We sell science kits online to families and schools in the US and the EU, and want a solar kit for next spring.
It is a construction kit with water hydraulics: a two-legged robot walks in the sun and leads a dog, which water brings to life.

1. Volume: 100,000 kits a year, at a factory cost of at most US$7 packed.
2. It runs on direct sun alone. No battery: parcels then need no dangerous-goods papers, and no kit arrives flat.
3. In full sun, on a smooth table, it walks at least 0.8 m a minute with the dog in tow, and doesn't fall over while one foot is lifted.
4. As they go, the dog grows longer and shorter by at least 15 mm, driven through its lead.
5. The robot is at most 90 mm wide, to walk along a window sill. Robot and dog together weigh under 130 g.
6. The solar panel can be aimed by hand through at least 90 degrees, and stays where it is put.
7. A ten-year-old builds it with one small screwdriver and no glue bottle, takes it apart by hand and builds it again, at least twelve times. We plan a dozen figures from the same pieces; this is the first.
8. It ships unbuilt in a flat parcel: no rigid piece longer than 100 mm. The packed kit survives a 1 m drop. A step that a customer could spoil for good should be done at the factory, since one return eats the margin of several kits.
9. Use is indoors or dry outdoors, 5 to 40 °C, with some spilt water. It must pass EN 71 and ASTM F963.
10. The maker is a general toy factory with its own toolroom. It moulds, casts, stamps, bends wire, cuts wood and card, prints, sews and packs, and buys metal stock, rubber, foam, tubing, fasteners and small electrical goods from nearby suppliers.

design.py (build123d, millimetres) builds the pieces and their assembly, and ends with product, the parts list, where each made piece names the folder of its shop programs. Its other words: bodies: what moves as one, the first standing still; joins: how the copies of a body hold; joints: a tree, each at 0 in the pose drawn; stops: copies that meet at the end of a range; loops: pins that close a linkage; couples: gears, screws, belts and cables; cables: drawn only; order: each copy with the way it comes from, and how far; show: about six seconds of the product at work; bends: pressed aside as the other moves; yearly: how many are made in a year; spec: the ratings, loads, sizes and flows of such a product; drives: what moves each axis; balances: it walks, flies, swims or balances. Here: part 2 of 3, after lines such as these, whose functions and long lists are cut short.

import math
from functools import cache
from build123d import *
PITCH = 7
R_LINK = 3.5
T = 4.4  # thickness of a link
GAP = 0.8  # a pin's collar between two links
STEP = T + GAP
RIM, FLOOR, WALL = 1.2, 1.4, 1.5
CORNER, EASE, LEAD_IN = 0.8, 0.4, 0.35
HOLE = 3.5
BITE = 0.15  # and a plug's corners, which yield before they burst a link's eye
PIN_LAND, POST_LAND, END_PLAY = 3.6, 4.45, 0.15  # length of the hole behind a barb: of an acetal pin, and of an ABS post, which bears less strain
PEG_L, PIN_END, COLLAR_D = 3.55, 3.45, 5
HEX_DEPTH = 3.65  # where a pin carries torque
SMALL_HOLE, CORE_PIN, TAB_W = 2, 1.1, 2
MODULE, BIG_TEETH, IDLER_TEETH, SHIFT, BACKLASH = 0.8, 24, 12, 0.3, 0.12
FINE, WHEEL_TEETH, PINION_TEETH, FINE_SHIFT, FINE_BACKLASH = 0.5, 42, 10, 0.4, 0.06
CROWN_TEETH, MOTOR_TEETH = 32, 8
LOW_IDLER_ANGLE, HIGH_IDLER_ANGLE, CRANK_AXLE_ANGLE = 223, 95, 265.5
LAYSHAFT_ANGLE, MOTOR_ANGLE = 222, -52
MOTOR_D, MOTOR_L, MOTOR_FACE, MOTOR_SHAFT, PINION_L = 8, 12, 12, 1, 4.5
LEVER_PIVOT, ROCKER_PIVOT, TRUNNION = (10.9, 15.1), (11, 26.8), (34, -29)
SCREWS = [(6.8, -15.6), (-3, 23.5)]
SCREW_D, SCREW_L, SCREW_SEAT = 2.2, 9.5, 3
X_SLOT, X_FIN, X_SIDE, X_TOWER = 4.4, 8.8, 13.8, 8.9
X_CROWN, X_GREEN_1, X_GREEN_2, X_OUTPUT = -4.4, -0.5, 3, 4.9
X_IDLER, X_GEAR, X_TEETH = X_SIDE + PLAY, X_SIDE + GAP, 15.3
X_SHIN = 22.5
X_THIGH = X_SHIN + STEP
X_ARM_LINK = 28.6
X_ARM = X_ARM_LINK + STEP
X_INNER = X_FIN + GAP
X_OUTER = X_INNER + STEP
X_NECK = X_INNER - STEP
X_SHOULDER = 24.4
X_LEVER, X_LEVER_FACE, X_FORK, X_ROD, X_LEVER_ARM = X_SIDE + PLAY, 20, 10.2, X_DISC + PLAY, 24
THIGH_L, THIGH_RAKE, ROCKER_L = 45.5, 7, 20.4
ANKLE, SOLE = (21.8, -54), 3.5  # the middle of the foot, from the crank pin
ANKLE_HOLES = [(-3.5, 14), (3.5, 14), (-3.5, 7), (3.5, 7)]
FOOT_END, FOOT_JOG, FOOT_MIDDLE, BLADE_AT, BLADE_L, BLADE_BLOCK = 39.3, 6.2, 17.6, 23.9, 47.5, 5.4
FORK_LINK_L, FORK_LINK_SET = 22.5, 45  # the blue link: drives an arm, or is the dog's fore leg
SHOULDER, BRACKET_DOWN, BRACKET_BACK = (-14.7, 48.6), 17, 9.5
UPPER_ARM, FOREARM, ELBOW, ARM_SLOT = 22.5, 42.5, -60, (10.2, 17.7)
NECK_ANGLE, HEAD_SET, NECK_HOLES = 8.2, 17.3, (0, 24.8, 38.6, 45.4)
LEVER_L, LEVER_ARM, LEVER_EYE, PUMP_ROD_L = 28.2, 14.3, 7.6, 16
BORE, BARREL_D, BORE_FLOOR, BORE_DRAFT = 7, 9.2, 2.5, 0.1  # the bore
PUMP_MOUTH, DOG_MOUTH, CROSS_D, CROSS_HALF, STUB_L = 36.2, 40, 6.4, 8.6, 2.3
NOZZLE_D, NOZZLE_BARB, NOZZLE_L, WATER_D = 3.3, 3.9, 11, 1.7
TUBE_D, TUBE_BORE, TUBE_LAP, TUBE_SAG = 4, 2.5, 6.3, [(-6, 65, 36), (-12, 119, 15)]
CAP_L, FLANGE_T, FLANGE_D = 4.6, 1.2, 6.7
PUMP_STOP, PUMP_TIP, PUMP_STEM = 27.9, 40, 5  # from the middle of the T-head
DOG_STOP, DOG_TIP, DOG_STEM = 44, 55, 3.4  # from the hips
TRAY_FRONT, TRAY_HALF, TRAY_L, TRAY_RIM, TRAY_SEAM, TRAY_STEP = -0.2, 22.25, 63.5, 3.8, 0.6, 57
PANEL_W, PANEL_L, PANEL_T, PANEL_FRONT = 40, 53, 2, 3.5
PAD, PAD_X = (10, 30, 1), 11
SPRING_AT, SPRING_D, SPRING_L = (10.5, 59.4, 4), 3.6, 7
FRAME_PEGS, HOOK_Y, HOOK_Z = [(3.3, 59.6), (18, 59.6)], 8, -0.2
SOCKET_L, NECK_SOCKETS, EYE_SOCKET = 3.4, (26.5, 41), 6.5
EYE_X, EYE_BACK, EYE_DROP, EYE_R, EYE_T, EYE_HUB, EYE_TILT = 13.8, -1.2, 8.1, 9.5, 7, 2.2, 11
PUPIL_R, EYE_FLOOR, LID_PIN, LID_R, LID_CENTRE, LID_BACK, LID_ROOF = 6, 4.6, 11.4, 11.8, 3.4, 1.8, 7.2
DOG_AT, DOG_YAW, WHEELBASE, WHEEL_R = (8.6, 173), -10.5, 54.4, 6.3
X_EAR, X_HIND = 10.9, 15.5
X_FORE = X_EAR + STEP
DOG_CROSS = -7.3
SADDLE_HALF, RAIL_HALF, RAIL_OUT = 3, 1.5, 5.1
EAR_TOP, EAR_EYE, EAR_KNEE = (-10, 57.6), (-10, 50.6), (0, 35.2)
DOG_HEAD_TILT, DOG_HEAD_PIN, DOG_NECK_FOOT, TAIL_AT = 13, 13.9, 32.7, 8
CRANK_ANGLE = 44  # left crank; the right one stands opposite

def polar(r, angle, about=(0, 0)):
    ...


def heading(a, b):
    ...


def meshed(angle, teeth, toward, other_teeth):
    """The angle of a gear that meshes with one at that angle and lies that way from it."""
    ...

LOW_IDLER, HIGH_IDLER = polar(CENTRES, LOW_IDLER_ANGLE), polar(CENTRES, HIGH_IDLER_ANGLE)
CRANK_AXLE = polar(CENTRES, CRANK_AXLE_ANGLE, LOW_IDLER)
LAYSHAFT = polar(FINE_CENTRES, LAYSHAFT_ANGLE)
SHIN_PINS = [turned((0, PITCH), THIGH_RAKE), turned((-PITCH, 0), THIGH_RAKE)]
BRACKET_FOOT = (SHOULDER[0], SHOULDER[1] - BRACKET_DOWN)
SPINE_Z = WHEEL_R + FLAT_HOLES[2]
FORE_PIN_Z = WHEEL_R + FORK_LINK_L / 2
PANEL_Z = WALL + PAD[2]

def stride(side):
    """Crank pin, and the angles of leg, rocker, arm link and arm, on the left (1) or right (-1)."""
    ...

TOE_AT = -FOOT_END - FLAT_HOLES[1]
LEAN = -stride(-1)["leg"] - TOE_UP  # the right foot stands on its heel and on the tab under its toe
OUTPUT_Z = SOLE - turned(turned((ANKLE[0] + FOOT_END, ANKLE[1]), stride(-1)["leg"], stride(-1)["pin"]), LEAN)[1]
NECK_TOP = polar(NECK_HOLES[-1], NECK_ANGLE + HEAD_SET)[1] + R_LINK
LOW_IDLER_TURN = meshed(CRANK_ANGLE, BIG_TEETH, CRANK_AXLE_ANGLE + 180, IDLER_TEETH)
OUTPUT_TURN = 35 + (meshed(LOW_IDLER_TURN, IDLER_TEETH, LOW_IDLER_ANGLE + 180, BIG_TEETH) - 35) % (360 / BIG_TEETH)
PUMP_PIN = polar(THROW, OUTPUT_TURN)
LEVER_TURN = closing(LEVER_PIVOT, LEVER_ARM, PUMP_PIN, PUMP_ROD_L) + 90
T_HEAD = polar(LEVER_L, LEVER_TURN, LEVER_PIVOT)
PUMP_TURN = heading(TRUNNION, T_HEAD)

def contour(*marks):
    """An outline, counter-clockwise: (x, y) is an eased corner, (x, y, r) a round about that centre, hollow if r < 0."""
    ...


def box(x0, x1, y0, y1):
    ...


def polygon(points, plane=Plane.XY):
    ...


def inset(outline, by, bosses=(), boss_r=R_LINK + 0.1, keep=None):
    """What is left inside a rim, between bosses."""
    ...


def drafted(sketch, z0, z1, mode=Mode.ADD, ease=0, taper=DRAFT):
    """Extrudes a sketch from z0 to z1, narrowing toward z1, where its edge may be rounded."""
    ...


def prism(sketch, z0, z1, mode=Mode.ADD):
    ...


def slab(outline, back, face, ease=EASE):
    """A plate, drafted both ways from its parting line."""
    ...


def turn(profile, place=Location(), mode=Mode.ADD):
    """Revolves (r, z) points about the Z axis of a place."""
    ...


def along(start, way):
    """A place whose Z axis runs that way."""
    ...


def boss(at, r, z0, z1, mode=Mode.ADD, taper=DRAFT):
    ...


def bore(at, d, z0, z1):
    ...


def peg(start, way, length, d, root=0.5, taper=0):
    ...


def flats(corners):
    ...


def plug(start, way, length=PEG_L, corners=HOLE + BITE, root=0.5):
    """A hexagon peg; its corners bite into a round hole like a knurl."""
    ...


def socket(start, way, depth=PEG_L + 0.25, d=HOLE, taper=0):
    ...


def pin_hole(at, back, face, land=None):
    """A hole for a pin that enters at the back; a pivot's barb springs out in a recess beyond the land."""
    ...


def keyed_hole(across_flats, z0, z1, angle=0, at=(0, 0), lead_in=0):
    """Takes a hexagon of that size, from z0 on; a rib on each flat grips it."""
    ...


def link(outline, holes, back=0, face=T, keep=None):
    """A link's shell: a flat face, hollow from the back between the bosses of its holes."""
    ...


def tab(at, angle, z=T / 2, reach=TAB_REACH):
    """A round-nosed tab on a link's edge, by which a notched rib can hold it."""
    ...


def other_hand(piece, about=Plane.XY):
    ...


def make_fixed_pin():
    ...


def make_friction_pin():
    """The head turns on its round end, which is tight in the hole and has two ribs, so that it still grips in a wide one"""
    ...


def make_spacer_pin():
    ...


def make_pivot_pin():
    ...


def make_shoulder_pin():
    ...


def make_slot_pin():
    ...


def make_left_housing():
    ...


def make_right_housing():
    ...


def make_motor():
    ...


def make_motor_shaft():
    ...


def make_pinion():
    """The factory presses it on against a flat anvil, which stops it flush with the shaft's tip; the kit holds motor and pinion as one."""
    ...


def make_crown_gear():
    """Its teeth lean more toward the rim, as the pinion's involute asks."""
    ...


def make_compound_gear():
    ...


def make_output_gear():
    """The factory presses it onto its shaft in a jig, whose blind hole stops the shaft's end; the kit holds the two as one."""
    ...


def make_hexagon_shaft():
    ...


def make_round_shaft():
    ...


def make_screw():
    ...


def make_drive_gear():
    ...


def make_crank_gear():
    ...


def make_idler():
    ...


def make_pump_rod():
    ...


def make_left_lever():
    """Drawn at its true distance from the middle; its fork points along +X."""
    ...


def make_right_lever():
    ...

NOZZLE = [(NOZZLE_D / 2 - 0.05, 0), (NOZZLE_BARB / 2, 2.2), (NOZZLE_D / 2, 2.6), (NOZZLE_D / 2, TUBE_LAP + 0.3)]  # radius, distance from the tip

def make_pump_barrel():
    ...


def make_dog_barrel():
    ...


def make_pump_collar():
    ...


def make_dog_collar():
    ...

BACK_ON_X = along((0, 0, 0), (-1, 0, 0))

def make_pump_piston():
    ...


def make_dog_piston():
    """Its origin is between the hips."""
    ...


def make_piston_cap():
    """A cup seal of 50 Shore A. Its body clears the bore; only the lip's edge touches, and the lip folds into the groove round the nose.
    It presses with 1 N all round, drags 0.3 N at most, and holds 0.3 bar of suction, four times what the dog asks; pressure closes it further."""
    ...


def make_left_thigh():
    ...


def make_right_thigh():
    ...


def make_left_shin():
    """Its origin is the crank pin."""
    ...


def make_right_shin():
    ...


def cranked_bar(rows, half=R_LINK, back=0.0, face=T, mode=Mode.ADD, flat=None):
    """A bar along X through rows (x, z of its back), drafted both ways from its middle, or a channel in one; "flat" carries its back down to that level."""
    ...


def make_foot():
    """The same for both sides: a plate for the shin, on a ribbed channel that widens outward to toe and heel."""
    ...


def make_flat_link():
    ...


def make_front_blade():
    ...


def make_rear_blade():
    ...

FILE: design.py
@cache
def make_left_rocker():
    holes = [(0, 0), (ROCKER_L - 6.4, 0), (ROCKER_L, 0)]
    inner, outer = X_SIDE + GAP - X_SHIN, X_ARM_LINK - GAP - X_SHIN
    with BuildPart() as rocker:
        link(contour((0, 0, 3.4), (ROCKER_L + 3.3, -3.4), (ROCKER_L + 3.3, 3.4)), holes)
        boss((0, 0), 3, 1, inner)
        boss((0, 0), 3, T - 1, outer)
        for angle in (90, -90):
            tab(holes[2], angle)
        for mouth, s in ((inner, 1), (outer, -1)):
            keyed_hole(flats(HOLE + BITE), mouth, mouth + s * HEX_DEPTH, -FORK_LINK_SET, lead_in=0.75)
        boss((0, 0), 1.25, inner + 1, outer - 1, Mode.SUBTRACT)
        pin_hole(holes[1], 0, T)
        keyed_hole(flats(HOLE + BITE), T, 0, at=holes[2], lead_in=0.5)
    return rocker.part


def make_right_rocker():
    return other_hand(make_left_rocker())


# ---------------------------------------------------------------- arms, shoulders and neck
def make_fork_link():
    holes = [(0, 0), (FORK_LINK_L / 2, 0), (FORK_LINK_L, 0)]
    with BuildPart() as fork:
        link(contour((0, 0, R_LINK), (FORK_LINK_L, 0, R_LINK)), holes)
        boss(holes[2], 3.1, 1, -2)
        for s in (1, -1):  # cheeks that straddle another link
            y0, y1 = sorted((s * (R_LINK + 0.05), s * (R_LINK + 1.25)))
            cheek = polygon([(10.1, y0), (14.2, y0), (14.2, y1), (10.1, y1)])
            drafted(cheek, 0, -T)
            prism(polygon([(10.1, s * 3), (14.2, s * 3), (14.2, s * (R_LINK + 1.25)), (10.1, s * (R_LINK + 1.25))]), 0, T / 2)
        keyed_hole(flats(HOLE + BITE), 0, T, lead_in=0.5)
        pin_hole(holes[1], 0, T)
        pin_hole(holes[2], T, -2)
    return fork.part


@cache
def make_left_arm():
    elbow, half = (UPPER_ARM, 0), 3.6
    forearm = [polar(d, ELBOW, elbow) for d in (0, 9, 20.5, 33.5, FOREARM)]
    outline = contour((0, 0, half), (UPPER_ARM - half * math.tan(math.radians(-ELBOW / 2)), -half), (*forearm[-1], half), (*elbow, half))

    def slot(d):
        return contour((ARM_SLOT[0], 0, d / 2), (ARM_SLOT[1], 0, d / 2))

    with BuildPart() as arm:
        link(outline, [(0, 0), *forearm], keep=slot(7.2))
        boss(forearm[2], 3.2, T - 0.5, T + 2)
        prism(box(4.6, 8.4, 2.5, 8.4), T / 2 - 1.5, T / 2 + 1.5)
        pin_hole((0, 0), 0, T, PIN_LAND)
        prism(slot(HOLE), 0, T, Mode.SUBTRACT)
        prism(slot(HOLE + 0.5), T - FLOOR, T, Mode.SUBTRACT)
        for at in forearm:
            pin_hole(at, 0, T + 2 * (at == forearm[2]))
    return arm.part


def make_right_arm():
    return other_hand(make_left_arm())


BRACKET_HOLES = [(0, 0), (BRACKET_BACK, 0), (0, PITCH - BRACKET_DOWN), (0, -BRACKET_DOWN)]


def bracket_outline():
    return contour((0, 0, R_LINK), (*BRACKET_HOLES[3], R_LINK), (R_LINK, -R_LINK), (*BRACKET_HOLES[1], R_LINK))


@cache
def make_left_inner_bracket():
    with BuildPart() as bracket:
        link(bracket_outline(), BRACKET_HOLES)
        tab(BRACKET_HOLES[3], 0)  # keys it in the housing's notch
        for at in BRACKET_HOLES:
            pin_hole(at, 0, T)
    return bracket.part


def make_right_inner_bracket():
    return other_hand(make_left_inner_bracket())


@cache
def make_left_outer_bracket():
    top = X_SHOULDER - X_OUTER
    with BuildPart() as bracket:
        link(bracket_outline(), BRACKET_HOLES)
        boss((0, 0), 3.1, T - 0.5, top)
        boss((0, 0), 3.4, T - 0.6, top - 2)
        with BuildSketch(Plane.YZ) as blend:  # from the boss into the shank
            with BuildLine():
                Polyline((-6, T), (-6, T - 0.5), (-2, T - 0.5), (-2, T + 2.6), (-3.4, T + 2.6))
                TangentArc((-3.4, T + 2.6), (-6, T), tangent=(0, -1))
            make_face()
        extrude(amount=2.2, both=True)
        peg((BRACKET_BACK, 3, T / 2), (0, 1, 0), 5, HOLE)
        tab(BRACKET_HOLES[3], 180, reach=4.8)
        for y in (-2.3, 2.3):
            prism(contour((BRACKET_BACK + 2, y, 0.8), (BRACKET_BACK + 6.4, y, 0.8)), T / 2 - 1.5, T / 2 + 1.5)
        for at in BRACKET_HOLES:
            pin_hole(at, 0, top if at == (0, 0) else T)
    return bracket.part


def make_right_outer_bracket():
    return other_hand(make_left_outer_bracket())


@cache
def make_left_neck_link():
    holes = [(x, 0) for x in NECK_HOLES]
    with BuildPart() as neck:
        link(contour((0, 0, R_LINK), (*holes[-1], R_LINK), (34, R_LINK), (28, 6.6), (9, 6.6)), holes, T, 0)
        peg((4.2, -3, T / 2), (0, -1, 0), 3.6, HOLE)
        for at in holes:
            pin_hole(at, 0, T)
    return neck.part


def make_right_neck_link():
    return other_hand(make_left_neck_link())


def make_neck_block():
    """Drawn level, from the shoulder axis"""
    holes = [polar(x, NECK_ANGLE + HEAD_SET) for x in NECK_HOLES[1:]]
    sockets = [TRAY_FRONT + y for y in NECK_SOCKETS]
    with BuildPart() as block:
        link(contour((*holes[0], R_LINK), (*holes[2], R_LINK), (sockets[0] - 3.4, NECK_TOP)), holes, -T / 2, T / 2)
        for s in (1, -1):
            boss(holes[0], 3, 0, s * (X_NECK - GAP))
            for at in holes[1:]:
                boss(at, 2.2, 0, s * X_NECK)
                plug((*at, s * X_NECK), (0, 0, s), 2.9)
        pin_hole(holes[0], GAP - X_NECK, X_NECK - GAP)
        for x in sockets:
            plug((x, NECK_TOP, 0), (0, 1, 0), SOCKET_L - 0.1, root=1)
    return block.part


# ---------------------------------------------------------------- head, drawn upright with Y to the rear
def make_tray():
    h = TRAY_HALF
    edge = [(h - 2, 0), (h, 2), (h, TRAY_STEP - 1.3), (h + 1.3, TRAY_STEP), (h + 1.3, TRAY_L - 2.5), (h - 1.2, TRAY_L)]
    plan = contour(*edge, *[(-x, y) for x, y in reversed(edge)])
    with BuildSketch(Plane.YZ) as side:
        with BuildLine():
            Polyline((19, -8.4), (12.5, -4.4), (8, -4), (3, -1), (-3, -1), (-3, 6), (TRAY_L + 1, 6), (TRAY_L + 1, -1.6), (49, -1.6))
            ThreePointArc((49, -1.6), (34, -6.9), (19, -8.4))
        make_face()
    with BuildPart() as tray:
        drafted(plan, TRAY_SEAM, TRAY_RIM)
        drafted(plan, TRAY_SEAM, -9)
        drafted(inset(plan, 2), -9, 0, Mode.SUBTRACT)
        extrude(side.sketch, h + 2, both=True, mode=Mode.INTERSECT)
        drafted(box(-PANEL_W / 2 - 0.3, PANEL_W / 2 + 0.3, PANEL_FRONT - 0.4, TRAY_L - 1.4), TRAY_RIM, WALL, Mode.SUBTRACT)
        prism(box(-3.6, 3.6, -1, 1.5), TRAY_SEAM - 1.5, TRAY_SEAM + 1.5)
        for s in (1, -1):
            for y in (46.1, 52.1):
                peg((s * (h - 0.3), y, TRAY_SEAM), (s, 0, 0), 5, HOLE, root=1)
            for x, y in FRAME_PEGS:
                prism(box(s * x - 2.4, s * x + 2.4, y - 2.2, TRAY_L - 1), WALL, TRAY_RIM)
                bore((s * x, y), SMALL_HOLE, 0, TRAY_RIM)
            with Locations((s * h, HOOK_Y, -3)):  # ledge for the frame's hook
                Box(1.5, 4, 6, mode=Mode.SUBTRACT)
        for at in [(EYE_X, EYE_SOCKET), (-EYE_X, EYE_SOCKET), *[(0, y) for y in NECK_SOCKETS]]:
            boss(at, 3, 0, -SOCKET_L)
            socket((*at, -SOCKET_L), (0, 0, 1), SOCKET_L + 0.1)
    return tray.part


FRAME_EDGE = [(0, 1.4), (5.7, -1.7), (22.4, -1.4), (28.5, TRAY_RIM), (TRAY_L + 0.4, TRAY_RIM)]
FRAME_TOP = [(TRAY_L + 0.4, 7.3), (25, 9.7), (17, 9.8), (10, 9.3), (5, 7.8), (0, 5.6)]


SKIRT, FRAME_BAR, FRAME_LIP = TRAY_HALF + 0.15, PANEL_FRONT + PANEL_L - 0.6, PANEL_W / 2 - 0.9


def frame_hollows():
    """Room for the tray and the panel, the channel in the rail, and the spring's pocket."""
    x, y, z = SPRING_AT
    with BuildPart() as hollows:
        drafted(box(FRAME_LIP + 1.3, SKIRT - 0.1, 6, FRAME_BAR), TRAY_RIM, 10)
        extrude(polygon([(y, z - 1.3) for y, z in FRAME_TOP] + [(0, 0), (TRAY_L, 0)], Plane.YZ), 30, dir=(1, 0, 0), mode=Mode.INTERSECT)
        drafted(polygon([(-1, -1), (SKIRT + 0.05, -1), (SKIRT + 0.05, FRAME_BAR + 1.6), (-1, FRAME_BAR + 1.6)]), -2, PANEL_Z + PANEL_T + 0.05)
        with Locations((x, y, TRAY_RIM)):
            Box(SPRING_L + 1.6, SPRING_D + 0.9, 2 * (z + SPRING_D / 2 + 0.2 - TRAY_RIM))
    return hollows.part


def frame_openings():
    """The slot for a lead's ring, and the window through which the hook is moulded."""
    x, y, _ = SPRING_AT
    with BuildPart() as openings:
        drafted(box(x - 1.3, x + 1.3, y - 2.1, TRAY_L + 2), 8.2, TRAY_RIM)
        with Locations((SKIRT - 0.55, HOOK_Y, HOOK_Z)):
            Box(1.1, 3, 11, align=(Align.CENTER, Align.CENTER, Align.MIN))
    return openings.part


@cache
def make_left_frame():
    outer, rear = SKIRT + WALL, TRAY_L + 0.3
    plan = contour((FRAME_LIP, 0.1), (outer, 0.1), (outer, rear - 2.6), (outer - 2.6, rear), (0.7, rear), (0.7, FRAME_BAR), (FRAME_LIP, FRAME_BAR))
    hook = [(SKIRT + 0.2, -1.4), (SKIRT + 0.2, HOOK_Z), (SKIRT - 0.6, HOOK_Z), (SKIRT - 0.6, -0.6), (SKIRT, -1.4)]
    hollows, openings = frame_hollows(), frame_openings()
    with BuildPart() as frame:
        drafted(plan, -2, 10)
        extrude(polygon(FRAME_EDGE + FRAME_TOP, Plane.YZ), 30, dir=(1, 0, 0), mode=Mode.INTERSECT)
        bevel = [polygon([(outer + 0.2, z - 1.5), (outer + 0.2, z + 1), (outer - 2.3, z + 1)], Plane.XZ.offset(-y)) for y, z in FRAME_TOP]
        loft(bevel, ruled=True, mode=Mode.SUBTRACT)
        extrude(polygon([(FRAME_BAR - 0.2, 6.6), (FRAME_BAR + 1.8, 8.6), (FRAME_BAR - 0.2, 8.6)], Plane.YZ), FRAME_LIP - CORNER, dir=(1, 0, 0), mode=Mode.SUBTRACT)
        add([hollows, openings], mode=Mode.SUBTRACT)
        for at in FRAME_PEGS:
            plug((*at, TRAY_RIM), (0, 0, -1), 3.4, SMALL_HOLE + BITE)
        extrude(polygon(hook, Plane.XZ.offset(-HOOK_Y)), 1.5, both=True)  # catches under the tray's ledge
    return frame.part


def make_right_frame():
    return other_hand(make_left_frame(), Plane.YZ)


def make_pad():
    with BuildPart() as pad:
        extrude(box(-PAD[0] / 2, PAD[0] / 2, -PAD[1] / 2, PAD[1] / 2), PAD[2], dir=(0, 0, 1))
    return pad.part


def make_solar_panel():
    x, y, z = SPRING_AT
    with BuildPart() as panel:
        prism(box(-PANEL_W / 2, PANEL_W / 2, PANEL_FRONT, PANEL_FRONT + PANEL_L), PANEL_Z, PANEL_Z + PANEL_T)
        with Locations((0, PANEL_FRONT + PANEL_L / 2, PANEL_Z + PANEL_T)):  # bus bar
            Box(PANEL_W - 3, 1.5, 0.2)
        with Locations((x + 3, y - 2.6, z), (-x - 3, y - 2.6, z)):  # the springs' soldered tails
            Box(0.5, 1.6, 0.5)
    return panel.part


def make_terminal_spring():
    with BuildPart() as spring:
        Cylinder(SPRING_D / 2, SPRING_L, rotation=(0, 90, 0))
        Cylinder(SPRING_D / 2 - 0.45, SPRING_L, rotation=(0, 90, 0), mode=Mode.SUBTRACT)
        with Locations((0, 0, 0.6)):  # two coils, parted by the lead's ring
            Box(0.24, SPRING_D, SPRING_D, mode=Mode.SUBTRACT)
    return spring.part


def make_ring_terminal():
    with BuildPart() as terminal:
        Cylinder(1.8, 0.3, rotation=(0, 90, 0))
        with Locations((0, 3, 0)):
            Box(0.3, 3, 1.2)
        Cylinder(1, 0.3, rotation=(0, 90, 0), mode=Mode.SUBTRACT)
        turn([(0, 4.4), (0.8, 4.4), (0.8, 10), (0, 10)], along((0, 0, 0), (0, 1, 0)))
    return terminal.part


def make_eye_clip():
    """Its origin is on the eye's axis, under the tray's socket."""
    front, top = EYE_BACK + EYE_HUB - EYE_SOCKET, EYE_DROP - SOCKET_L
    with BuildPart() as clip:
        slab(contour((front, -2.4), (0, -2.4), (7, -1), (7, 1.2), (2.6, 2), (2.6, top), (-2.6, top), (-2.6, 2.4), (front, 2.4)), -2, 2)
        plug((front, 0, 0), (-1, 0, 0), 3.3)
        plug((0, top, 0), (0, 1, 0), SOCKET_L - 0.1)
    return clip.part


def make_eye():
    """Z points forward."""
    r = EYE_R
    front = [(r, 0), (r - 0.12, EYE_T - 0.3), (r - 0.4, EYE_T), (r - 1.2, EYE_T), (r - 1.3, EYE_T - 0.7), (PUPIL_R + 0.4, EYE_FLOOR + 0.4), (PUPIL_R + 0.15, EYE_FLOOR), (0, EYE_FLOOR)]
    back = [(0, -EYE_HUB), (3, -EYE_HUB), (3.1, EYE_FLOOR - FLOOR), (PUPIL_R + 0.4, EYE_FLOOR - FLOOR), (r - 1.35, EYE_FLOOR), (r - 1.25, 0)]
    with BuildPart() as eye:
        turn(front + back)
        prism(contour((-2, r - 1), (2, r - 1), (0, LID_PIN, 2)), 0, 3)
        bore((0, LID_PIN), SMALL_HOLE, 0, 3)
        pin_hole((0, 0), -EYE_HUB, EYE_FLOOR)
    return eye.part


def make_pupil():
    rise = 3.6
    with BuildPart() as pupil:
        with BuildSketch(Plane.XZ):
            with BuildLine():
                Polyline((0, rise), (0, rise - FLOOR))
                TangentArc((0, rise - FLOOR), (PUPIL_R - 1.5, 0), tangent=(1, 0))
                Polyline((PUPIL_R - 1.5, 0), (PUPIL_R, 0), (PUPIL_R, 0.5))
                TangentArc((0, rise), (PUPIL_R, 0.5), tangent=(1, 0))
            make_face()
        revolve(axis=Axis.Z)
        plug((0, 0, 0), (0, 0, -1), 3.2, root=rise - 1)
    return pupil.part


def lid_hollow():
    with BuildSketch() as hollow:
        with Locations((0, LID_CENTRE)):
            Circle(LID_R - 1.3)
    return hollow.sketch


def make_eyelid():
    r, centre, chord, back, front = LID_R, LID_CENTRE, 7.6, LID_BACK, LID_ROOF + 1.2
    with BuildSketch() as outline:
        with Locations((0, centre)):
            Circle(r)
        split(bisect_by=Plane(origin=(0, chord, 0), z_dir=(0, 1, 0)))
    with BuildPart() as lid:
        drafted(outline.sketch, back, front)
        drafted(lid_hollow(), back, LID_ROOF, Mode.SUBTRACT)
        drafted(box(-1.6, 1.6, EYE_R + 0.25, centre + r - 0.7), EYE_T + 0.5, 3)
        plug((0, LID_PIN, 3), (0, 0, -1), 3, SMALL_HOLE + BITE)
    return lid.part


# ---------------------------------------------------------------- dog
def make_wheel():
    r = WHEEL_R
    with BuildPart() as wheel:
        turn([(0, 0), (r - 0.5, 0), (r, 0.6), (r, T - 0.8), (r - 0.6, T), (r - 1.3, T), (r - 1.5, T - 2.2), (3.5, T - 2.2), (3.3, T), (0, T)])
        pin_hole((0, 0), 0, T, PIN_LAND)
    return wheel.part


@cache
def make_left_ear():
    """The cranked link from fore leg to head; its knob is the dog's eye."""
    holes = [EAR_TOP, EAR_EYE, EAR_KNEE, (0, SPINE_Z), (0, FORE_PIN_Z)]
    x, r = EAR_TOP[0], R_LINK
    outline = contour((*holes[4], r), (*EAR_KNEE, r), (x + r, 47.4), (*EAR_TOP, r), (x - r, 44.6), (-r, 32.6))
    with BuildPart() as ear:
        link(outline, holes)
        prism(box(x - 2.2, x + 2.2, EAR_TOP[1] + 2.3, EAR_TOP[1] + 5.8), T / 2 - 1.5, T / 2 + 1.5)
        turn([(0, 3), (1.7, 3), (1.7, 5), (2.1, 5.5), (2.1, 7), (1.2, 8), (0, 8.2)], along((*EAR_EYE, T / 2), (-1, 0, 0)))
        for at in holes:
            pin_hole(at, 0, T)
    return ear.part


def make_right_ear():
    return other_hand(make_left_ear())


DOG_HEAD_JOG, DOG_HEAD_CRANK = 7.9, (5.6, 11.4)


def make_dog_head():
    """Its origin is the pin between the ears; the snout points along -X."""
    corner, r = (DOG_HEAD_PIN, 0), R_LINK
    holes = [(-17.1, 0), (-7.9, 0), (0, 0), corner]
    tail_holes = [(DOG_HEAD_PIN, -15), (DOG_HEAD_PIN, -22)]
    outline = contour((*holes[0], r), (DOG_HEAD_PIN - r, -r), (DOG_HEAD_PIN - r, -5.5), (DOG_HEAD_PIN + r, -5.5), (*corner, r), (9, 8.6), (1, 8.6), (-5, r))
    with BuildPart() as crank:
        slope = [(DOG_HEAD_CRANK[0], -T / 2), (DOG_HEAD_CRANK[1], DOG_HEAD_JOG - T / 2)]
        cranked_bar([(4.5, -T / 2), *slope, (12.6, DOG_HEAD_JOG - T / 2)])
        cranked_bar(slope, R_LINK - RIM, T + 0.1, T / 2 + 0.1, Mode.SUBTRACT)
    with BuildPart() as head:
        link(outline, holes, T / 2, -T / 2)
        add(crank.part.moved(Pos(*corner) * Rot(0, 0, -90)))
        slab(contour((DOG_HEAD_PIN - r, -11.6), (*tail_holes[1], r), (DOG_HEAD_PIN + r, -11.6)), DOG_HEAD_JOG + T / 2, DOG_HEAD_JOG - T / 2, 0)
        boss((0, 0), 3.2, -1.5, GAP - X_EAR)
        for at in holes:
            pin_hole(at, T / 2, GAP - X_EAR if at == (0, 0) else -T / 2)
        for at in tail_holes:
            pin_hole(at, DOG_HEAD_JOG + T / 2, DOG_HEAD_JOG - T / 2)
    return head.part


def make_dog_neck():
    """Z is up, from the barrel's stub; the head lies on its slanted top."""
    top = EAR_TOP[1] - R_LINK / math.cos(math.radians(DOG_HEAD_TILT)) - DOG_NECK_FOOT + (DOG_CROSS - EAR_TOP[0]) * math.tan(math.radians(DOG_HEAD_TILT))
    base = contour((0, 0, 3.8), (14, -3.5), (14, 3.5))
    with BuildPart() as neck:
        drafted(base, 0, T + 0.6, ease=EASE)
        drafted(box(3.6, 14 - RIM, -2.3, 2.3), 0, T + 0.6 - FLOOR, Mode.SUBTRACT)
        boss((0, 0), 2.2, T - 0.1, top + 1)
        split(bisect_by=Plane(origin=(0, 0, top - 0.03), z_dir=Vector(0, 0, 1).rotate(Axis.Y, -DOG_HEAD_TILT)), keep=Keep.BOTTOM)
        socket((0, 0, 0), (0, 0, 1), PEG_L + 0.1)
    return neck.part


def cross_pegs(reach):
    for s in (1, -1):
        plug((s * reach, 0, 0), (s, 0, 0))


def make_saddle():
    """Clips over the barrel and carries the ears; Z runs along the barrel"""
    r, half, side, ledge = BARREL_D / 2 + 0.05, SADDLE_HALF, RAIL_OUT + 0.1, -RAIL_HALF - 0.2
    room = [(side, RAIL_HALF), (side, ledge), (r, ledge), (r, ledge - 0.6), (side + 0.1, -4.1)]
    with BuildPart() as saddle:
        slab(contour((-X_EAR, -2.2), (-6.7, -2.2), (-6.5, -4), (6.5, -4), (6.7, -2.2), (X_EAR, -2.2), (X_EAR, 2.2), (6.6, 2.2), (3.2, r + 1.65), (-3.2, r + 1.65), (-6.6, 2.2), (-X_EAR, 2.2)), -half, half, 0)
        bore((0, 0), 2 * r - 0.02, -half, half)
        prism(polygon([*room, *[(-x, y) for x, y in reversed(room)]]), -half, half, Mode.SUBTRACT)
        cross_pegs(X_EAR)
    return saddle.part


def make_hip_yoke():
    """An arch over the piston's block; Z runs along the dog."""
    half, foot = 3.4, 3.4
    right = [(X_HIND, -foot), (X_HIND, foot), (11, foot + 0.4), (5.6, 7.8)]
    under = [(4.6, 5.4), (8.6, 1.8), (8.6, -foot)]
    outline = contour(*under, *right, *[(-x, y) for x, y in reversed(right)], *[(-x, y) for x, y in reversed(under)])
    with BuildPart() as yoke:
        slab(outline, -half, half, 0)
        for s in (1, -1):
            for face in (half, -half):
                drafted(box(s * 12 - 2.1, s * 12 + 2.1, -2.1, 2.1), face, math.copysign(0.8, face), Mode.SUBTRACT)
        cross_pegs(X_HIND)
        turn([(0, 3), (2.2, 3), (2.2, 6), (0, 6)], along((0, 0, 0), (0, 1, 0)))
        plug((0, 3, 0), (0, -1, 0), 5)
    return yoke.part


def make_tail():
    """Its origin is on the piston's axis, at the rear hole."""
    slope, knee = -33, (4, 5)
    tip = polar(21, slope, knee)
    with BuildPart() as tail:
        slab(contour((-3, 3), (4.2, 3), (*tip, 1.8), (*knee, 1.4), (-3, 6.4)), -2, 2)
        plug((0, 3, 0), (0, -1, 0), 4.5)
        prism(contour((tip[0] - 2, tip[1] - 4.6, 1.2), (tip[0] - 1, tip[1], 1.2)), -1.5, 1.5)
        for y in (0.4, -4.8):
            prism(contour((tip[0] - 2, tip[1] + y, 1), (tip[0] + 4, tip[1] + y, 1)), -1.5, 1.5)
    return tail.part


# ---------------------------------------------------------------- where everything stands
LEFT, RIGHT = 1, -1
SIDES = (LEFT, RIGHT)
HAND = {LEFT: "Left", RIGHT: "Right"}
NO = {LEFT: 1, RIGHT: 2}
SIDEWAYS = Plane(origin=(0, 0, 0), x_dir=(0, 1, 0), z_dir=(1, 0, 0)).location
TORSO = Pos(0, 0, OUTPUT_Z) * Rot(LEAN, 0, 0) * SIDEWAYS
HEAD = TORSO * Pos(*SHOULDER) * Rot(0, 0, -HEAD_SET) * Pos(TRAY_FRONT, NECK_TOP + SOCKET_L) * SIDEWAYS.inverse()
DOG = Pos(*DOG_AT, 0) * Rot(0, 0, DOG_YAW) * SIDEWAYS


def on(frame, at=(0, 0), angle=0, x=0):
    return frame * Pos(*at, x) * Rot(0, 0, angle)


def outward(frame, at, angle, x, side):
    """For a piece that serves both sides: on the right it is turned over."""
    return on(frame, at, angle, side * x) * Rot(0 if side == LEFT else 180, 0, 0)


def spot(frame, at=(0, 0), x=0):
    return list((frame * Pos(*at, x)).position)


def way(frame, direction):
    return list((frame * Pos(*direction)).position - frame.position)


LEG = {s: on(TORSO, stride(s)["pin"], stride(s)["leg"]) for s in SIDES}
THIGH = {s: on(LEG[s], angle=THIGH_RAKE) for s in SIDES}
FOOT = {s: on(LEG[s], ANKLE) for s in SIDES}
CRANK = {s: on(TORSO, CRANK_AXLE, CRANK_ANGLE + 90 - 90 * s) for s in SIDES}
ROCKER = {s: on(TORSO, ROCKER_PIVOT, stride(s)["rocker"]) for s in SIDES}
ARM_LINK = {s: on(TORSO, ROCKER_PIVOT, stride(s)["link"]) for s in SIDES}
ARM = {s: on(TORSO, SHOULDER, stride(s)["arm"]) for s in SIDES}
BRACKET, NECK = on(TORSO, SHOULDER), on(TORSO, SHOULDER, NECK_ANGLE)
LEVER = on(TORSO, LEVER_PIVOT, LEVER_TURN)
PUMP, PUMP_PISTON = on(TORSO, TRUNNION, PUMP_TURN), on(TORSO, T_HEAD, PUMP_TURN)
DOG_BARREL, HIPS, DOG_HEAD = on(DOG, (DOG_CROSS, SPINE_Z)), on(DOG, (WHEELBASE, SPINE_Z)), on(DOG, EAR_TOP, DOG_HEAD_TILT)
EYE = {s: HEAD * Pos(s * EYE_X, EYE_BACK, -EYE_DROP) * Rot(90, 0, 0) * Rot(0, 0, s * EYE_TILT) for s in SIDES}
SPRING = {s: HEAD * Pos(s * SPRING_AT[0], *SPRING_AT[1:]) for s in SIDES}
TERMINAL = {s: SPRING[s] * Pos(0, 0, 0.7) for s in SIDES}
X_FOOT = X_THIGH + FOOT_JOG
ACROSS_DOG = Rot(0, -90, 0)

HIGH_IDLER_TURN = meshed(OUTPUT_TURN, BIG_TEETH, HIGH_IDLER_ANGLE, IDLER_TEETH)
GREEN_2_TURN = meshed(OUTPUT_TURN, WHEEL_TEETH, LAYSHAFT_ANGLE, PINION_TEETH)
GREEN_1_TURN = meshed(GREEN_2_TURN, WHEEL_TEETH, LAYSHAFT_ANGLE + 180, PINION_TEETH)
CROWN_TURN = meshed(GREEN_1_TURN, WHEEL_TEETH, LAYSHAFT_ANGLE, PINION_TEETH)
MOTOR = TORSO * Plane(origin=(*polar(MOTOR_FACE, MOTOR_ANGLE, LAYSHAFT), 0), x_dir=(0, 0, -1), z_dir=(*polar(-1, MOTOR_ANGLE), 0)).location
ROTOR = MOTOR * Rot(0, 0, -(CROWN_TURN - MOTOR_ANGLE + 180 / CROWN_TEETH) * CROWN_TEETH / MOTOR_TEETH)

TUBE_ENDS = [(Vector(spot(PUMP, (-NOZZLE_L, 0))), Vector(way(PUMP, (-1, 0, 0)))), (Vector(spot(DOG_BARREL, (-NOZZLE_L, 0))), Vector(way(DOG, (1, 0, 0))))]
FLARE = 3


def tube_line():
    (start, out), (end, into) = TUBE_ENDS
    with BuildLine() as line:
        Spline(start + out * FLARE, *TUBE_SAG, end - into * FLARE, tangents=[out, into])
    return line.edge()


def make_tube():
    """As it hangs between the nozzles, with its ends stretched over their barbs."""
    (start, out), (end, into) = TUBE_ENDS
    stretched = [(r - 0.04, min(x, TUBE_LAP)) for r, x in NOZZLE]
    sleeve = [(TUBE_D / 2, -FLARE), (NOZZLE_BARB / 2 + 0.6, 2), (NOZZLE_D / 2 + 0.7, TUBE_LAP), *reversed(stretched), (TUBE_BORE / 2, -FLARE)]
    line = tube_line()
    with BuildPart() as tube:
        with BuildSketch(Plane(origin=line @ 0, z_dir=out)):
            Circle(TUBE_D / 2)
            Circle(TUBE_BORE / 2, mode=Mode.SUBTRACT)
        sweep(path=line)
        turn(sleeve, along(start, -out))
        turn(sleeve, along(end, into))
    return tube.part


# Each pin: its place, the piece that it is pushed into, and the piece that goes on it.
FIXED, PIVOTS = [], []
for s in SIDES:
    hand, n = HAND[s], NO[s]
    FIXED += [(outward(LEG[s], at, 0, X_THIGH - GAP, s), f"{hand} shin-1", f"{hand} thigh-1") for at in SHIN_PINS]
    FIXED += [(outward(FOOT[s], at, 0, X_THIGH - GAP, s), f"{hand} shin-1", f"Foot-{n}") for at in ANKLE_HOLES]
    FIXED += [(outward(FOOT[s], (-FOOT_END, 0), 0, X_FOOT - GAP, s), f"Foot-{n}", f"Flat link-{n}"),
              (outward(ARM_LINK[s], (0, 0), 0, X_ARM_LINK - GAP, s), f"{hand} rocker-1", f"Fork link-{n}"),
              (outward(TORSO, BRACKET_FOOT, 0, X_FIN, s), f"{hand} housing-1", f"{hand} inner bracket-1"),
              *[(outward(BRACKET, at, 0, X_OUTER - GAP, s), f"{hand} inner bracket-1", f"{hand} outer bracket-1") for at in BRACKET_HOLES[1:3]],
              (outward(NECK, (NECK_HOLES[1], 0), 0, X_NECK - GAP, s), "Neck block-1", f"{hand} neck link-1"),
              (outward(DOG, (0, FORE_PIN_Z), 0, X_FORE - GAP, s), f"{hand} ear-1", f"Fork link-{n + 2}")]
    PIVOTS += [(outward(TORSO, CRANK_AXLE, 0, X_SIDE, s), f"{hand} housing-1", f"Crank gear-{n}"),
               (outward(ARM_LINK[s], (0, 0), 0, -X_SIDE - GAP, -s), f"{hand} rocker-1", f"{hand} housing-1"),
               (outward(LEG[s], (0, 0), 0, X_SHIN - GAP, s), f"Crank gear-{n}", f"{hand} shin-1"),
               (outward(ROCKER[s], (ROCKER_L, 0), 0, X_THIGH - GAP, s), f"{hand} rocker-1", f"{hand} thigh-1"),
               (outward(DOG, (0, WHEEL_R), 0, X_FORE + T, s), f"Fork link-{n + 2}", f"Wheel-{n}"),
               (outward(DOG, (WHEELBASE, WHEEL_R), 0, X_HIND + T, s), f"Flat link-{n + 2}", f"Wheel-{n + 2}")]
FIXED += [(outward(DOG_HEAD, (0, 0), 0, X_EAR - GAP, RIGHT), "Dog head-1", "Right ear-1"),
          (outward(DOG_HEAD, (DOG_HEAD_PIN, 0), 0, T / 2, RIGHT), "Dog head-1", None)]

if __name__ == "__main__":
    screw, compound, idler, drive, crank, rod = make_screw(), make_compound_gear(), make_idler(), make_drive_gear(), make_crank_gear(), make_pump_rod()
    fixed_pin, pivot_pin, shoulder_pin, slot_pin = make_fixed_pin(), make_pivot_pin(), make_shoulder_pin(), make_slot_pin()
    foot, flat, fork, front_blade, rear_blade = make_foot(), make_flat_link(), make_fork_link(), make_front_blade(), make_rear_blade()
    pump_collar, dog_collar, cap, wheel, pad = make_pump_collar(), make_dog_collar(), make_piston_cap(), make_wheel(), make_pad()
    clip, eye, pupil, lid, spring, terminal = make_eye_clip(), make_eye(), make_pupil(), make_eyelid(), make_terminal_spring(), make_ring_terminal()
    friction_pin = make_friction_pin()
    upright = {s: Rot(-90, 0, 0) * Rot(0, 0, -90 * s) for s in SIDES}
    assembly = Compound(children=[
        TORSO * make_left_housing(),  # Left housing-1
        TORSO * make_right_housing(),  # Right housing-1
        *[outward(TORSO, at, 0, SCREW_SEAT, RIGHT) * screw for at in SCREWS],  # Screw
        MOTOR * make_motor(),  # Motor-1

        ROTOR * make_motor_shaft(),  # Motor shaft-1
        ROTOR * Pos(0, 0, 0.3) * make_pinion(),  # Pinion-1
        on(TORSO, LAYSHAFT) * make_round_shaft(),  # Round shaft-1
        on(TORSO, LAYSHAFT, CROWN_TURN, X_CROWN) * make_crown_gear(),  # Crown gear-1
        on(TORSO, (0, 0), GREEN_1_TURN, X_GREEN_1) * compound,  # Compound gear-1
        on(TORSO, LAYSHAFT, GREEN_2_TURN, X_GREEN_2) * compound,  # Compound gear-2
        on(TORSO, (0, 0), OUTPUT_TURN, X_OUTPUT) * make_output_gear(),  # Output gear-1
        on(TORSO, (0, 0), OUTPUT_TURN) * make_hexagon_shaft(),  # Hexagon shaft-1
        *[outward(TORSO, (0, 0), OUTPUT_TURN, X_GEAR, s) * drive for s in SIDES],  # Drive gear
        *[outward(TORSO, LOW_IDLER, LOW_IDLER_TURN, X_IDLER, s) * idler for s in SIDES],  # Idler
        *[outward(TORSO, HIGH_IDLER, HIGH_IDLER_TURN, X_IDLER, s) * idler for s in SIDES],  # Idler
        *[outward(CRANK[s], (0, 0), 0, X_GEAR, s) * crank for s in SIDES],  # Crank gear
        *[outward(TORSO, PUMP_PIN, heading(PUMP_PIN, spot(on(Location(), LEVER_PIVOT, LEVER_TURN), (0, -LEVER_ARM))), X_ROD, s) * rod for s in SIDES],  # Pump rod
        LEVER * make_left_lever(),  # Left lever-1
        LEVER * make_right_lever(),  # Right lever-1
        PUMP * make_pump_barrel(),  # Pump barrel-1
        *[outward(PUMP, (PUMP_MOUTH, 0), 0, 0, s) * pump_collar for s in SIDES],  # Pump collar
        PUMP_PISTON * make_pump_piston(),  # Pump piston-1
        on(PUMP_PISTON, (CAP_L - PUMP_TIP, 0)) * BACK_ON_X * cap,  # Piston cap-1
        on(THIGH[LEFT], x=X_THIGH) * make_left_thigh(),  # Left thigh-1
        on(THIGH[RIGHT], x=-X_THIGH) * make_right_thigh(),  # Right thigh-1
        on(LEG[LEFT], x=X_SHIN) * make_left_shin(),  # Left shin-1
        on(LEG[RIGHT], x=-X_SHIN) * make_right_shin(),  # Right shin-1
        *[outward(FOOT[s], (0, 0), 90 - 90 * s, X_THIGH, s) * foot for s in SIDES],  # Foot
        *[outward(FOOT[s], (TOE_AT, 0), 0, X_FOOT - STEP, s) * flat for s in SIDES],  # Flat link
        *[on(FOOT[s], (-BLADE_AT, 0), x=s * X_FOOT) * upright[s] * front_blade for s in SIDES],  # Front blade
        *[on(FOOT[s], (BLADE_AT, 0), x=s * X_FOOT) * upright[s] * rear_blade for s in SIDES],  # Rear blade
        on(ROCKER[LEFT], x=X_SHIN) * make_left_rocker(),  # Left rocker-1
        on(ROCKER[RIGHT], x=-X_SHIN) * make_right_rocker(),  # Right rocker-1
        *[outward(ARM_LINK[s], (0, 0), 0, X_ARM_LINK, s) * fork for s in SIDES],  # Fork link
        on(ARM[LEFT], x=X_ARM) * make_left_arm(),  # Left arm-1
        on(ARM[RIGHT], x=-X_ARM) * make_right_arm(),  # Right arm-1
        *[outward(BRACKET, (0, 0), 0, X_SHOULDER, s) * shoulder_pin for s in SIDES],  # Shoulder pin
        on(BRACKET, x=X_INNER) * make_left_inner_bracket(),  # Left inner bracket-1
        on(BRACKET, x=-X_INNER) * make_right_inner_bracket(),  # Right inner bracket-1
        on(BRACKET, x=X_OUTER) * make_left_outer_bracket(),  # Left outer bracket-1
        on(BRACKET, x=-X_OUTER) * make_right_outer_bracket(),  # Right outer bracket-1
        on(NECK, x=X_NECK) * make_left_neck_link(),  # Left neck link-1
        on(NECK, x=-X_NECK) * make_right_neck_link(),  # Right neck link-1
        on(TORSO, SHOULDER, -HEAD_SET) * make_neck_block(),  # Neck block-1
        HEAD * make_tray(),  # Tray-1
        *[HEAD * Pos(s * PAD_X, PANEL_FRONT + PANEL_L / 2, WALL) * pad for s in SIDES],  # Pad
        HEAD * make_solar_panel(),  # Solar panel-1
        *[SPRING[s] * spring for s in SIDES],  # Terminal spring
        *[TERMINAL[s] * terminal for s in SIDES],  # Ring terminal
        HEAD * make_left_frame(),  # Left frame-1
        HEAD * make_right_frame(),  # Right frame-1
        *[HEAD * Pos(s * EYE_X, EYE_SOCKET, -EYE_DROP) * SIDEWAYS * clip for s in SIDES],  # Eye clip
        *[EYE[s] * eye for s in SIDES],  # Eye
        *[on(EYE[s], x=EYE_FLOOR) * pupil for s in SIDES],  # Pupil
        *[EYE[s] * lid for s in SIDES],  # Eyelid
        DOG_BARREL * make_dog_barrel(),  # Dog barrel-1
        *[outward(DOG_BARREL, (DOG_MOUTH, 0), 0, 0, s) * dog_collar for s in SIDES],  # Dog collar
        HIPS * make_dog_piston(),  # Dog piston-1
        on(HIPS, (CAP_L - DOG_TIP, 0)) * BACK_ON_X * cap,  # Piston cap-2
        on(DOG, (0, SPINE_Z)) * ACROSS_DOG * make_saddle(),  # Saddle-1
        on(DOG, x=X_EAR) * make_left_ear(),  # Left ear-1
        on(DOG, x=-X_EAR) * make_right_ear(),  # Right ear-1
        DOG_HEAD * make_dog_head(),  # Dog head-1
        on(DOG_HEAD, x=T / 2) * make_spacer_pin(),  # Spacer pin-1
        on(DOG, (DOG_CROSS, DOG_NECK_FOOT)) * Rot(-90, 0, 0) * make_dog_neck(),  # Dog neck-1
        *[outward(DOG, (0, WHEEL_R + FORK_LINK_L), -90, X_FORE, s) * fork for s in SIDES],  # Fork link
        HIPS * ACROSS_DOG * make_hip_yoke(),  # Hip yoke-1
        on(HIPS, (TAIL_AT, 0)) * make_tail(),  # Tail-1
        *[outward(HIPS, (0, 0), -90, X_HIND, s) * flat for s in SIDES],  # Flat link
        *[outward(DOG, (0, WHEEL_R), 0, X_FORE + STEP, s) * wheel for s in SIDES],  # Wheel
        *[outward(DOG, (WHEELBASE, WHEEL_R), 0, X_HIND + STEP, s) * wheel for s in SIDES],  # Wheel
        *[outward(ARM_LINK[s], (FORK_LINK_L, 0), 0, X_ARM - GAP, s) * slot_pin for s in SIDES],  # Slot pin
        *[outward(NECK, (0, 0), 0, X_INNER - GAP, s) * friction_pin for s in SIDES],  # Friction pin
        make_tube(),  # Tube-1
        *[place * fixed_pin for place, _, _ in FIXED],  # Fixed pin
        *[place * pivot_pin for place, _, _ in PIVOTS],  # Pivot pin
    ])

# ---------------------------------------------------------------- the product
BLUE, YELLOW, WHITE, GREY = "#1c4ba3 plastic", "#f5d71e plastic", "#efeff2 plastic", "#66686c plastic"
ABS, POM = "ABS", "acetal (POM)"


def made(material, finish, *names):
    return {name: {"folder": name.lower().replace(" ", "_"), "material": material, "finish": finish} for name in names}


def pair(*names):
    return [f"{hand} {name}" for name in names for hand in HAND.values()]


PIECES = {
    **made(ABS, BLUE, *pair("housing", "shin", "arm"), "Fork link", "Tray", "Pupil", "Dog head"),
    **made(ABS, YELLOW, *pair("lever", "thigh", "rocker", "inner bracket", "outer bracket", "neck link", "frame", "ear"),
           "Idler", "Pump rod", "Pump piston", "Dog piston", "Front blade", "Rear blade", "Neck block", "Eye", "Tail"),
    **made(ABS, WHITE, "Drive gear", "Crank gear", "Foot", "Flat link", "Pump collar", "Dog collar", "Eyelid", "Dog neck", "Wheel"),
    **made(POM, GREY, "Fixed pin", "Pivot pin", "Shoulder pin", "Spacer pin", "Slot pin", "Friction pin", "Eye clip", "Saddle", "Hip yoke"),
    **made("SAN", "clear #1592c8 plastic", "Pump barrel", "Dog barrel"),
    **made(POM, YELLOW, "Pinion"),
    **made(POM, "#c8261e plastic", "Crown gear"),
    **made(POM, "#2f9e48 plastic", "Compound gear"),
    **made(POM, WHITE, "Output gear"),
    **made("rubber NBR", "red rubber", "Piston cap"),
    **made("stainless steel 304", "stainless steel", "Hexagon shaft", "Round shaft"),
    **made("foam", "white foam", "Pad"),
    "Tube": {"bought": "silicone tube 4 x 2.5 x 150", "finish": "#2f9fc4 plastic", "material": "silicone", "grams": 1.3, "flexible": True, "tube": TUBE_D},
    "Screw": {"bought": f"TAPPING {SCREW_D}x{SCREW_L}"},
    "Motor": {"bought": "coreless DC motor 8 x 12, 2 V 0.2 W, with leads", "finish": "nickel", "material": "steel", "grams": 2.9},
    "Motor shaft": {"bought": "coreless DC motor 8 x 12, 2 V 0.2 W, with leads", "finish": "steel", "material": "steel", "grams": 0.1},
    "Ring terminal": {"bought": "crimp ring terminal 2 mm, tinned", "finish": "tin", "material": "brass", "grams": 0.1},
    "Solar panel": {"bought": "solar panel 53 x 40, 2 V 0.25 W, with spring terminals", "finish": "#2a3350 plastic", "material": "FR4", "grams": 7},
    "Terminal spring": {"bought": "solar panel 53 x 40, 2 V 0.25 W, with spring terminals", "finish": "nickel", "material": "steel", "grams": 0.2, "flexible": True},
}

PINS = [(f"{kind} pin-{k + 1}", first, second) for kind, pins in (("Fixed", FIXED), ("Pivot", PIVOTS)) for k, (_, first, second) in enumerate(pins)]
PINS += [(f"Shoulder pin-{NO[s]}", f"{HAND[s]} outer bracket-1", f"{HAND[s]} arm-1") for s in SIDES] + [("Spacer pin-1", "Dog head-1", "Left ear-1")]
PINS += [(f"Slot pin-{NO[s]}", f"Fork link-{NO[s]}", None) for s in SIDES]
PINS += [(f"Friction pin-{NO[s]}", f"{HAND[s]} neck link-1", f"{HAND[s]} inner bracket-1") for s in SIDES]
ACROSS, UP = [1, 0, 0], [0, 0, 1]
DOG_ACROSS, DOG_REAR = way(DOG, (0, 0, 1)), way(DOG, (1, 0, 0))


def pins(first, *seconds):
    return [name for name, a, b in PINS if a == first and b in seconds]


def against(direction, sign=-1):
    return [sign * v for v in direction]


def put(copies, direction=None, travel=70):
    return {"put": [copies] if isinstance(copies, str) else copies, **({"from": direction, "travel": travel} if direction else {})}


def group(name, steps, direction, travel=100):
    return [{"group": name, "steps": steps}, put("@" + name, direction, travel)]


def hinge(name, carrier, place, at=(0, 0), x=0, **more):
    return {"name": name, "type": "hinge", "on": carrier, "moves": name, "at": spot(place, at, x), "axis": way(place, (0, 0, 1)), **more}


def geared(follower, driver, ratio, *between):
    return {"follows": follower, "drive": driver, "ratio": ratio, "between": list(between)}


REDUCTION = WHEEL_TEETH / PINION_TEETH
WATER_BAR = 1.5  # walking takes 0.1; with the dog held fast the motor stalls at 0.9 in mid stroke, and at more toward the ends
PUMP_OUT = math.dist(TRUNNION, T_HEAD)
PUMP_RANGE = [BORE_FLOOR + 1 + PUMP_TIP - PUMP_OUT, PUMP_MOUTH + 0.05 + PUMP_STOP - PUMP_OUT]
DOG_RANGE = [DOG_CROSS + BORE_FLOOR + 1 + DOG_TIP - WHEELBASE, DOG_CROSS + DOG_MOUTH + 0.05 + DOG_STOP - WHEELBASE]
TILT_RANGE = [-5.1, 138.5]
STEP_LENGTH = 22

bodies = {
    "torso": ["Right housing-1", "Tube-1"],
    "head": ["Neck block-1", "Tray-1", "Solar panel-1", *[f"{name}-1" for name in pair("neck link", "frame")],
             *[f"{name}-{n}" for name in ("Pad", "Terminal spring", "Ring terminal", "Eye clip", "Eye", "Pupil", "Eyelid") for n in NO.values()]],
    "output": ["Hexagon shaft-1", "Output gear-1", "Drive gear-1", "Drive gear-2"],
    "second green gear": ["Compound gear-2"], "first green gear": ["Compound gear-1"], "red gear": ["Crown gear-1"],
    "rotor": ["Motor shaft-1", "Pinion-1"],
    "pump": ["Pump barrel-1", "Pump collar-1", "Pump collar-2"], "pump stroke": ["Pump piston-1", "Piston cap-1"],
    "dog": ["Dog barrel-1", "Dog collar-1", "Dog collar-2", "Saddle-1", "Left ear-1", "Right ear-1", "Dog head-1", "Dog neck-1", "Fork link-3", "Fork link-4"],
    "dog stretch": ["Dog piston-1", "Piston cap-2", "Hip yoke-1", "Tail-1", "Flat link-3", "Flat link-4"],
}
# Hinges in a loop have no stops, and so no range here; the cranks swing the levers through 42 degrees, the pump 9, the legs 14,
# the rockers 31 and the arms 43
joints = [
    hinge("output", "torso", TORSO),
    hinge("second green gear", "torso", TORSO, LAYSHAFT, X_GREEN_2 + 2),
    hinge("first green gear", "torso", TORSO, x=X_GREEN_1 + 2),
    hinge("red gear", "torso", TORSO, LAYSHAFT),
    hinge("rotor", "torso", MOTOR, x=-MOTOR_L / 2),
    hinge("head", "torso", TORSO, SHOULDER, range=TILT_RANGE, holds_by=["Friction pin-1", "Left inner bracket-1"]),  # aims the panel
    hinge("pump", "torso", TORSO, TRUNNION),
    {"name": "pump stroke", "type": "slide", "on": "pump", "moves": "pump stroke", "at": spot(PUMP, (PUMP_MOUTH, 0)), "axis": way(PUMP, (1, 0, 0)), "range": PUMP_RANGE},
    {"name": "lead", "type": "hinge", "on": "torso", "moves": "dog", "at": list(tube_line() @ 0.3), "axis": ACROSS, "flexes": "Tube-1", "slack": True},
    # the hind half could also roll about its rod, but its wheels keep it level
    {"name": "dog stretch", "type": "slide", "on": "dog", "moves": "dog stretch", "at": spot(DOG_BARREL, (DOG_MOUTH, 0)), "axis": DOG_REAR, "range": DOG_RANGE},
]
couples = [
    geared("second green gear", "output", -REDUCTION, "Compound gear-2", "Output gear-1"),
    geared("first green gear", "second green gear", -REDUCTION, "Compound gear-1", "Compound gear-2"),
    geared("red gear", "first green gear", -REDUCTION, "Crown gear-1", "Compound gear-1"),
    geared("rotor", "red gear", -CROWN_TEETH / MOTOR_TEETH, "Pinion-1", "Crown gear-1"),
    {"follows": "dog stretch", "drive": "pump stroke", "ratio": -1, "cable": True},  # water couples them, in two bores of one size
]
stops = [{"joint": joint, "at": at, "between": between} for joint, ends, name, n in (("pump stroke", PUMP_RANGE, "Pump", 1), ("dog stretch", DOG_RANGE, "Dog", 2))
         for at, between in zip(ends, ([f"Piston cap-{n}", f"{name} barrel-1"], [f"{name} piston-1", f"{name} collar-1"]))]
stops += [{"joint": "head", "at": at, "between": between} for at, between in zip(TILT_RANGE, (["Left neck link-1", "Left housing-1"], ["Eye-1", "Left inner bracket-1"]))]
loops = []
joins = [["Pinion-1", "Motor shaft-1", "press"], ["Output gear-1", "Hexagon shaft-1", "press"],
         ["Pump collar-1", "Pump collar-2", "press"], ["Dog collar-1", "Dog collar-2", "press"],
         ["Piston cap-1", "Pump piston-1", "snap"], ["Piston cap-2", "Dog piston-1", "snap"], ["Neck block-1", "Tray-1", "press"],
         ["Saddle-1", "Dog barrel-1", "snap"], ["Dog neck-1", "Dog barrel-1", "press"], ["Hip yoke-1", "Dog piston-1", "press"], ["Tail-1", "Dog piston-1", "press"],
         ["Tube-1", "Dog barrel-1", "press"]]
for name, first, second in PINS:
    joins.append([name, first, "press"])
    if second and not name.startswith("Friction"):
        joins.append([name, second, "press" if name.startswith(("Fixed", "Spacer")) else "snap"])

for s in SIDES:
    hand, side, n = HAND[s], HAND[s].lower(), NO[s]
    bodies |= {
        f"{side} lower idler": [f"Idler-{n}"], f"{side} upper idler": [f"Idler-{n + 2}"], f"{side} crank": [f"Crank gear-{n}"],
        f"{side} leg": [f"{hand} shin-1", f"{hand} thigh-1", f"Foot-{n}", f"Flat link-{n}", f"Front blade-{n}", f"Rear blade-{n}"],
        f"{side} rocker": [f"{hand} rocker-1", f"Fork link-{n}"], f"{side} arm": [f"{hand} arm-1"],
        f"{side} pump rod": [f"Pump rod-{n}"], f"{side} lever": [f"{hand} lever-1"],
        f"{side} fore wheel": [f"Wheel-{n}"], f"{side} hind wheel": [f"Wheel-{n + 2}"],
    }
    joints += [
        hinge(f"{side} lower idler", "torso", TORSO, LOW_IDLER, s * (X_IDLER + 2)),
        hinge(f"{side} upper idler", "torso", TORSO, HIGH_IDLER, s * (X_IDLER + 2)),
        hinge(f"{side} crank", "torso", TORSO, CRANK_AXLE, s * (X_GEAR + 2)),
        hinge(f"{side} leg", f"{side} crank", LEG[s], x=s * (X_SHIN + 2)),
        hinge(f"{side} rocker", f"{side} leg", ROCKER[s], (ROCKER_L, 0), s * (X_THIGH + 2)),
        hinge(f"{side} arm", "torso", TORSO, SHOULDER, s * (X_ARM + 2)),
        hinge(f"{side} pump rod", "output", TORSO, PUMP_PIN, s * (X_ROD + 2)),
        hinge(f"{side} lever", "torso", TORSO, LEVER_PIVOT, s * (X_LEVER + 2)),
        hinge(f"{side} fore wheel", "dog", DOG, (0, WHEEL_R), s * (X_FORE + STEP + 2)),
        hinge(f"{side} hind wheel", "dog stretch", DOG, (WHEELBASE, WHEEL_R), s * (X_HIND + STEP + 2)),
    ]
    couples += [
        geared(f"{side} lower idler", "output", -BIG_TEETH / IDLER_TEETH, f"Idler-{n}", f"Drive gear-{n}"),
        geared(f"{side} upper idler", "output", -BIG_TEETH / IDLER_TEETH, f"Idler-{n + 2}", f"Drive gear-{n}"),
        geared(f"{side} crank", f"{side} lower idler", -IDLER_TEETH / BIG_TEETH, f"Crank gear-{n}", f"Idler-{n}"),
    ]
    loops += [
        {"between": ["torso", f"{side} rocker"], "at": spot(TORSO, ROCKER_PIVOT, s * (X_SIDE - 2)), "axis": ACROSS},
        {"between": [f"{side} arm", f"{side} rocker"], "at": spot(ARM_LINK[s], (FORK_LINK_L, 0), s * (X_ARM + 2)), "axis": ACROSS, "type": "slot", "along": way(ARM[s], (1, 0, 0))},
        {"between": [f"{side} pump rod", f"{side} lever"], "at": spot(LEVER, (0, -LEVER_ARM), s * (X_LEVER_ARM + 2)), "axis": ACROSS},
        {"between": ["pump stroke", f"{side} lever"], "at": spot(TORSO, T_HEAD, s * (X_FORK + 2)), "axis": ACROSS},
    ]
    housing = f"{hand} housing-1"
    joins += [[a, b, "snap"] for a, b in [
        (f"{hand} lever-1", housing), ("Pump barrel-1", housing), (f"Pump rod-{n}", f"Drive gear-{n}"),
        (f"{hand} frame-1", "Tray-1")]]
    joins += [[a, b, "press"] for a, b in [
        (f"Drive gear-{n}", "Hexagon shaft-1"), (f"Front blade-{n}", f"Foot-{n}"), (f"Rear blade-{n}", f"Foot-{n}"), (f"{hand} neck link-1", "Neck block-1"),
        (f"{hand} frame-1", "Tray-1"), (f"Eye clip-{n}", "Tray-1"), (f"Eye-{n}", f"Eye clip-{n}"), (f"Pupil-{n}", f"Eye-{n}"), (f"Eyelid-{n}", f"Eye-{n}"),
        (f"{hand} ear-1", "Saddle-1"), (f"Flat link-{n + 2}", "Hip yoke-1")]]
    joins += [[f"Pad-{n}", "Tray-1", "glue"], [f"Pad-{n}", "Solar panel-1", "glue"], [f"Ring terminal-{n}", f"Terminal spring-{n}", "clamp"]]
for name, first, _ in PINS:  # a pin moves with the piece that it is pushed into
    next((copies for copies in bodies.values() if first in copies), bodies["torso"]).append(name)


def cylinder_steps(name, n, axis, across):
    """The cap is wetted with silicone oil before it goes into the barrel."""
    return [put(f"{name} piston-1"), put(f"Piston cap-{n}", against(axis), 10), put(f"{name} barrel-1", against(axis), 50),
            put(f"{name} collar-1", across, 30), put(f"{name} collar-2", against(across), 30)]


# The gearbox is filled and screwed from one side, each gear onto a shaft that stands already; shafts and teeth are greased.
RIGHTWARD = against(ACROSS)
order = [put("Left housing-1"), *group("output shaft", [put("Hexagon shaft-1"), put("Output gear-1", ACROSS, 30)], RIGHTWARD),
         put("Round shaft-1", RIGHTWARD), put("Compound gear-2", RIGHTWARD), put("Compound gear-1", RIGHTWARD),
         *group("motor", [put(["Motor-1", "Motor shaft-1"]), put("Pinion-1", way(MOTOR, (0, 0, 1)), 10)], RIGHTWARD),
         put("Crown gear-1", RIGHTWARD), put("Right housing-1", RIGHTWARD), put(["Screw-1", "Screw-2"], RIGHTWARD)]
for s in SIDES:
    hand, n, out = HAND[s], NO[s], against(ACROSS, s)
    order += [put([f"Idler-{n}", f"Idler-{n + 2}"], out), put(f"Drive gear-{n}", out), put(pins(f"{hand} housing-1", f"Crank gear-{n}", f"{hand} inner bracket-1"), out),
              put(f"Crank gear-{n}", out), put(pins(f"Crank gear-{n}", f"{hand} shin-1"), out), put(f"Pump rod-{n}", out), put(f"{hand} lever-1", out)]
order += group("pump cylinder", cylinder_steps("Pump", 1, way(PUMP, (1, 0, 0)), ACROSS), way(LEVER, (1, 0, 0)))
neck = [put("Neck block-1")]
for s in SIDES:
    name, out = f"{HAND[s]} neck link-1", against(ACROSS, s)
    neck += [put(pins("Neck block-1", name), out), put(name, out), put(pins(name, f"{HAND[s]} inner bracket-1"), out)]
order += [put("Left inner bracket-1", ACROSS), *group("neck", neck, against(ACROSS)), put("Right inner bracket-1", against(ACROSS))]
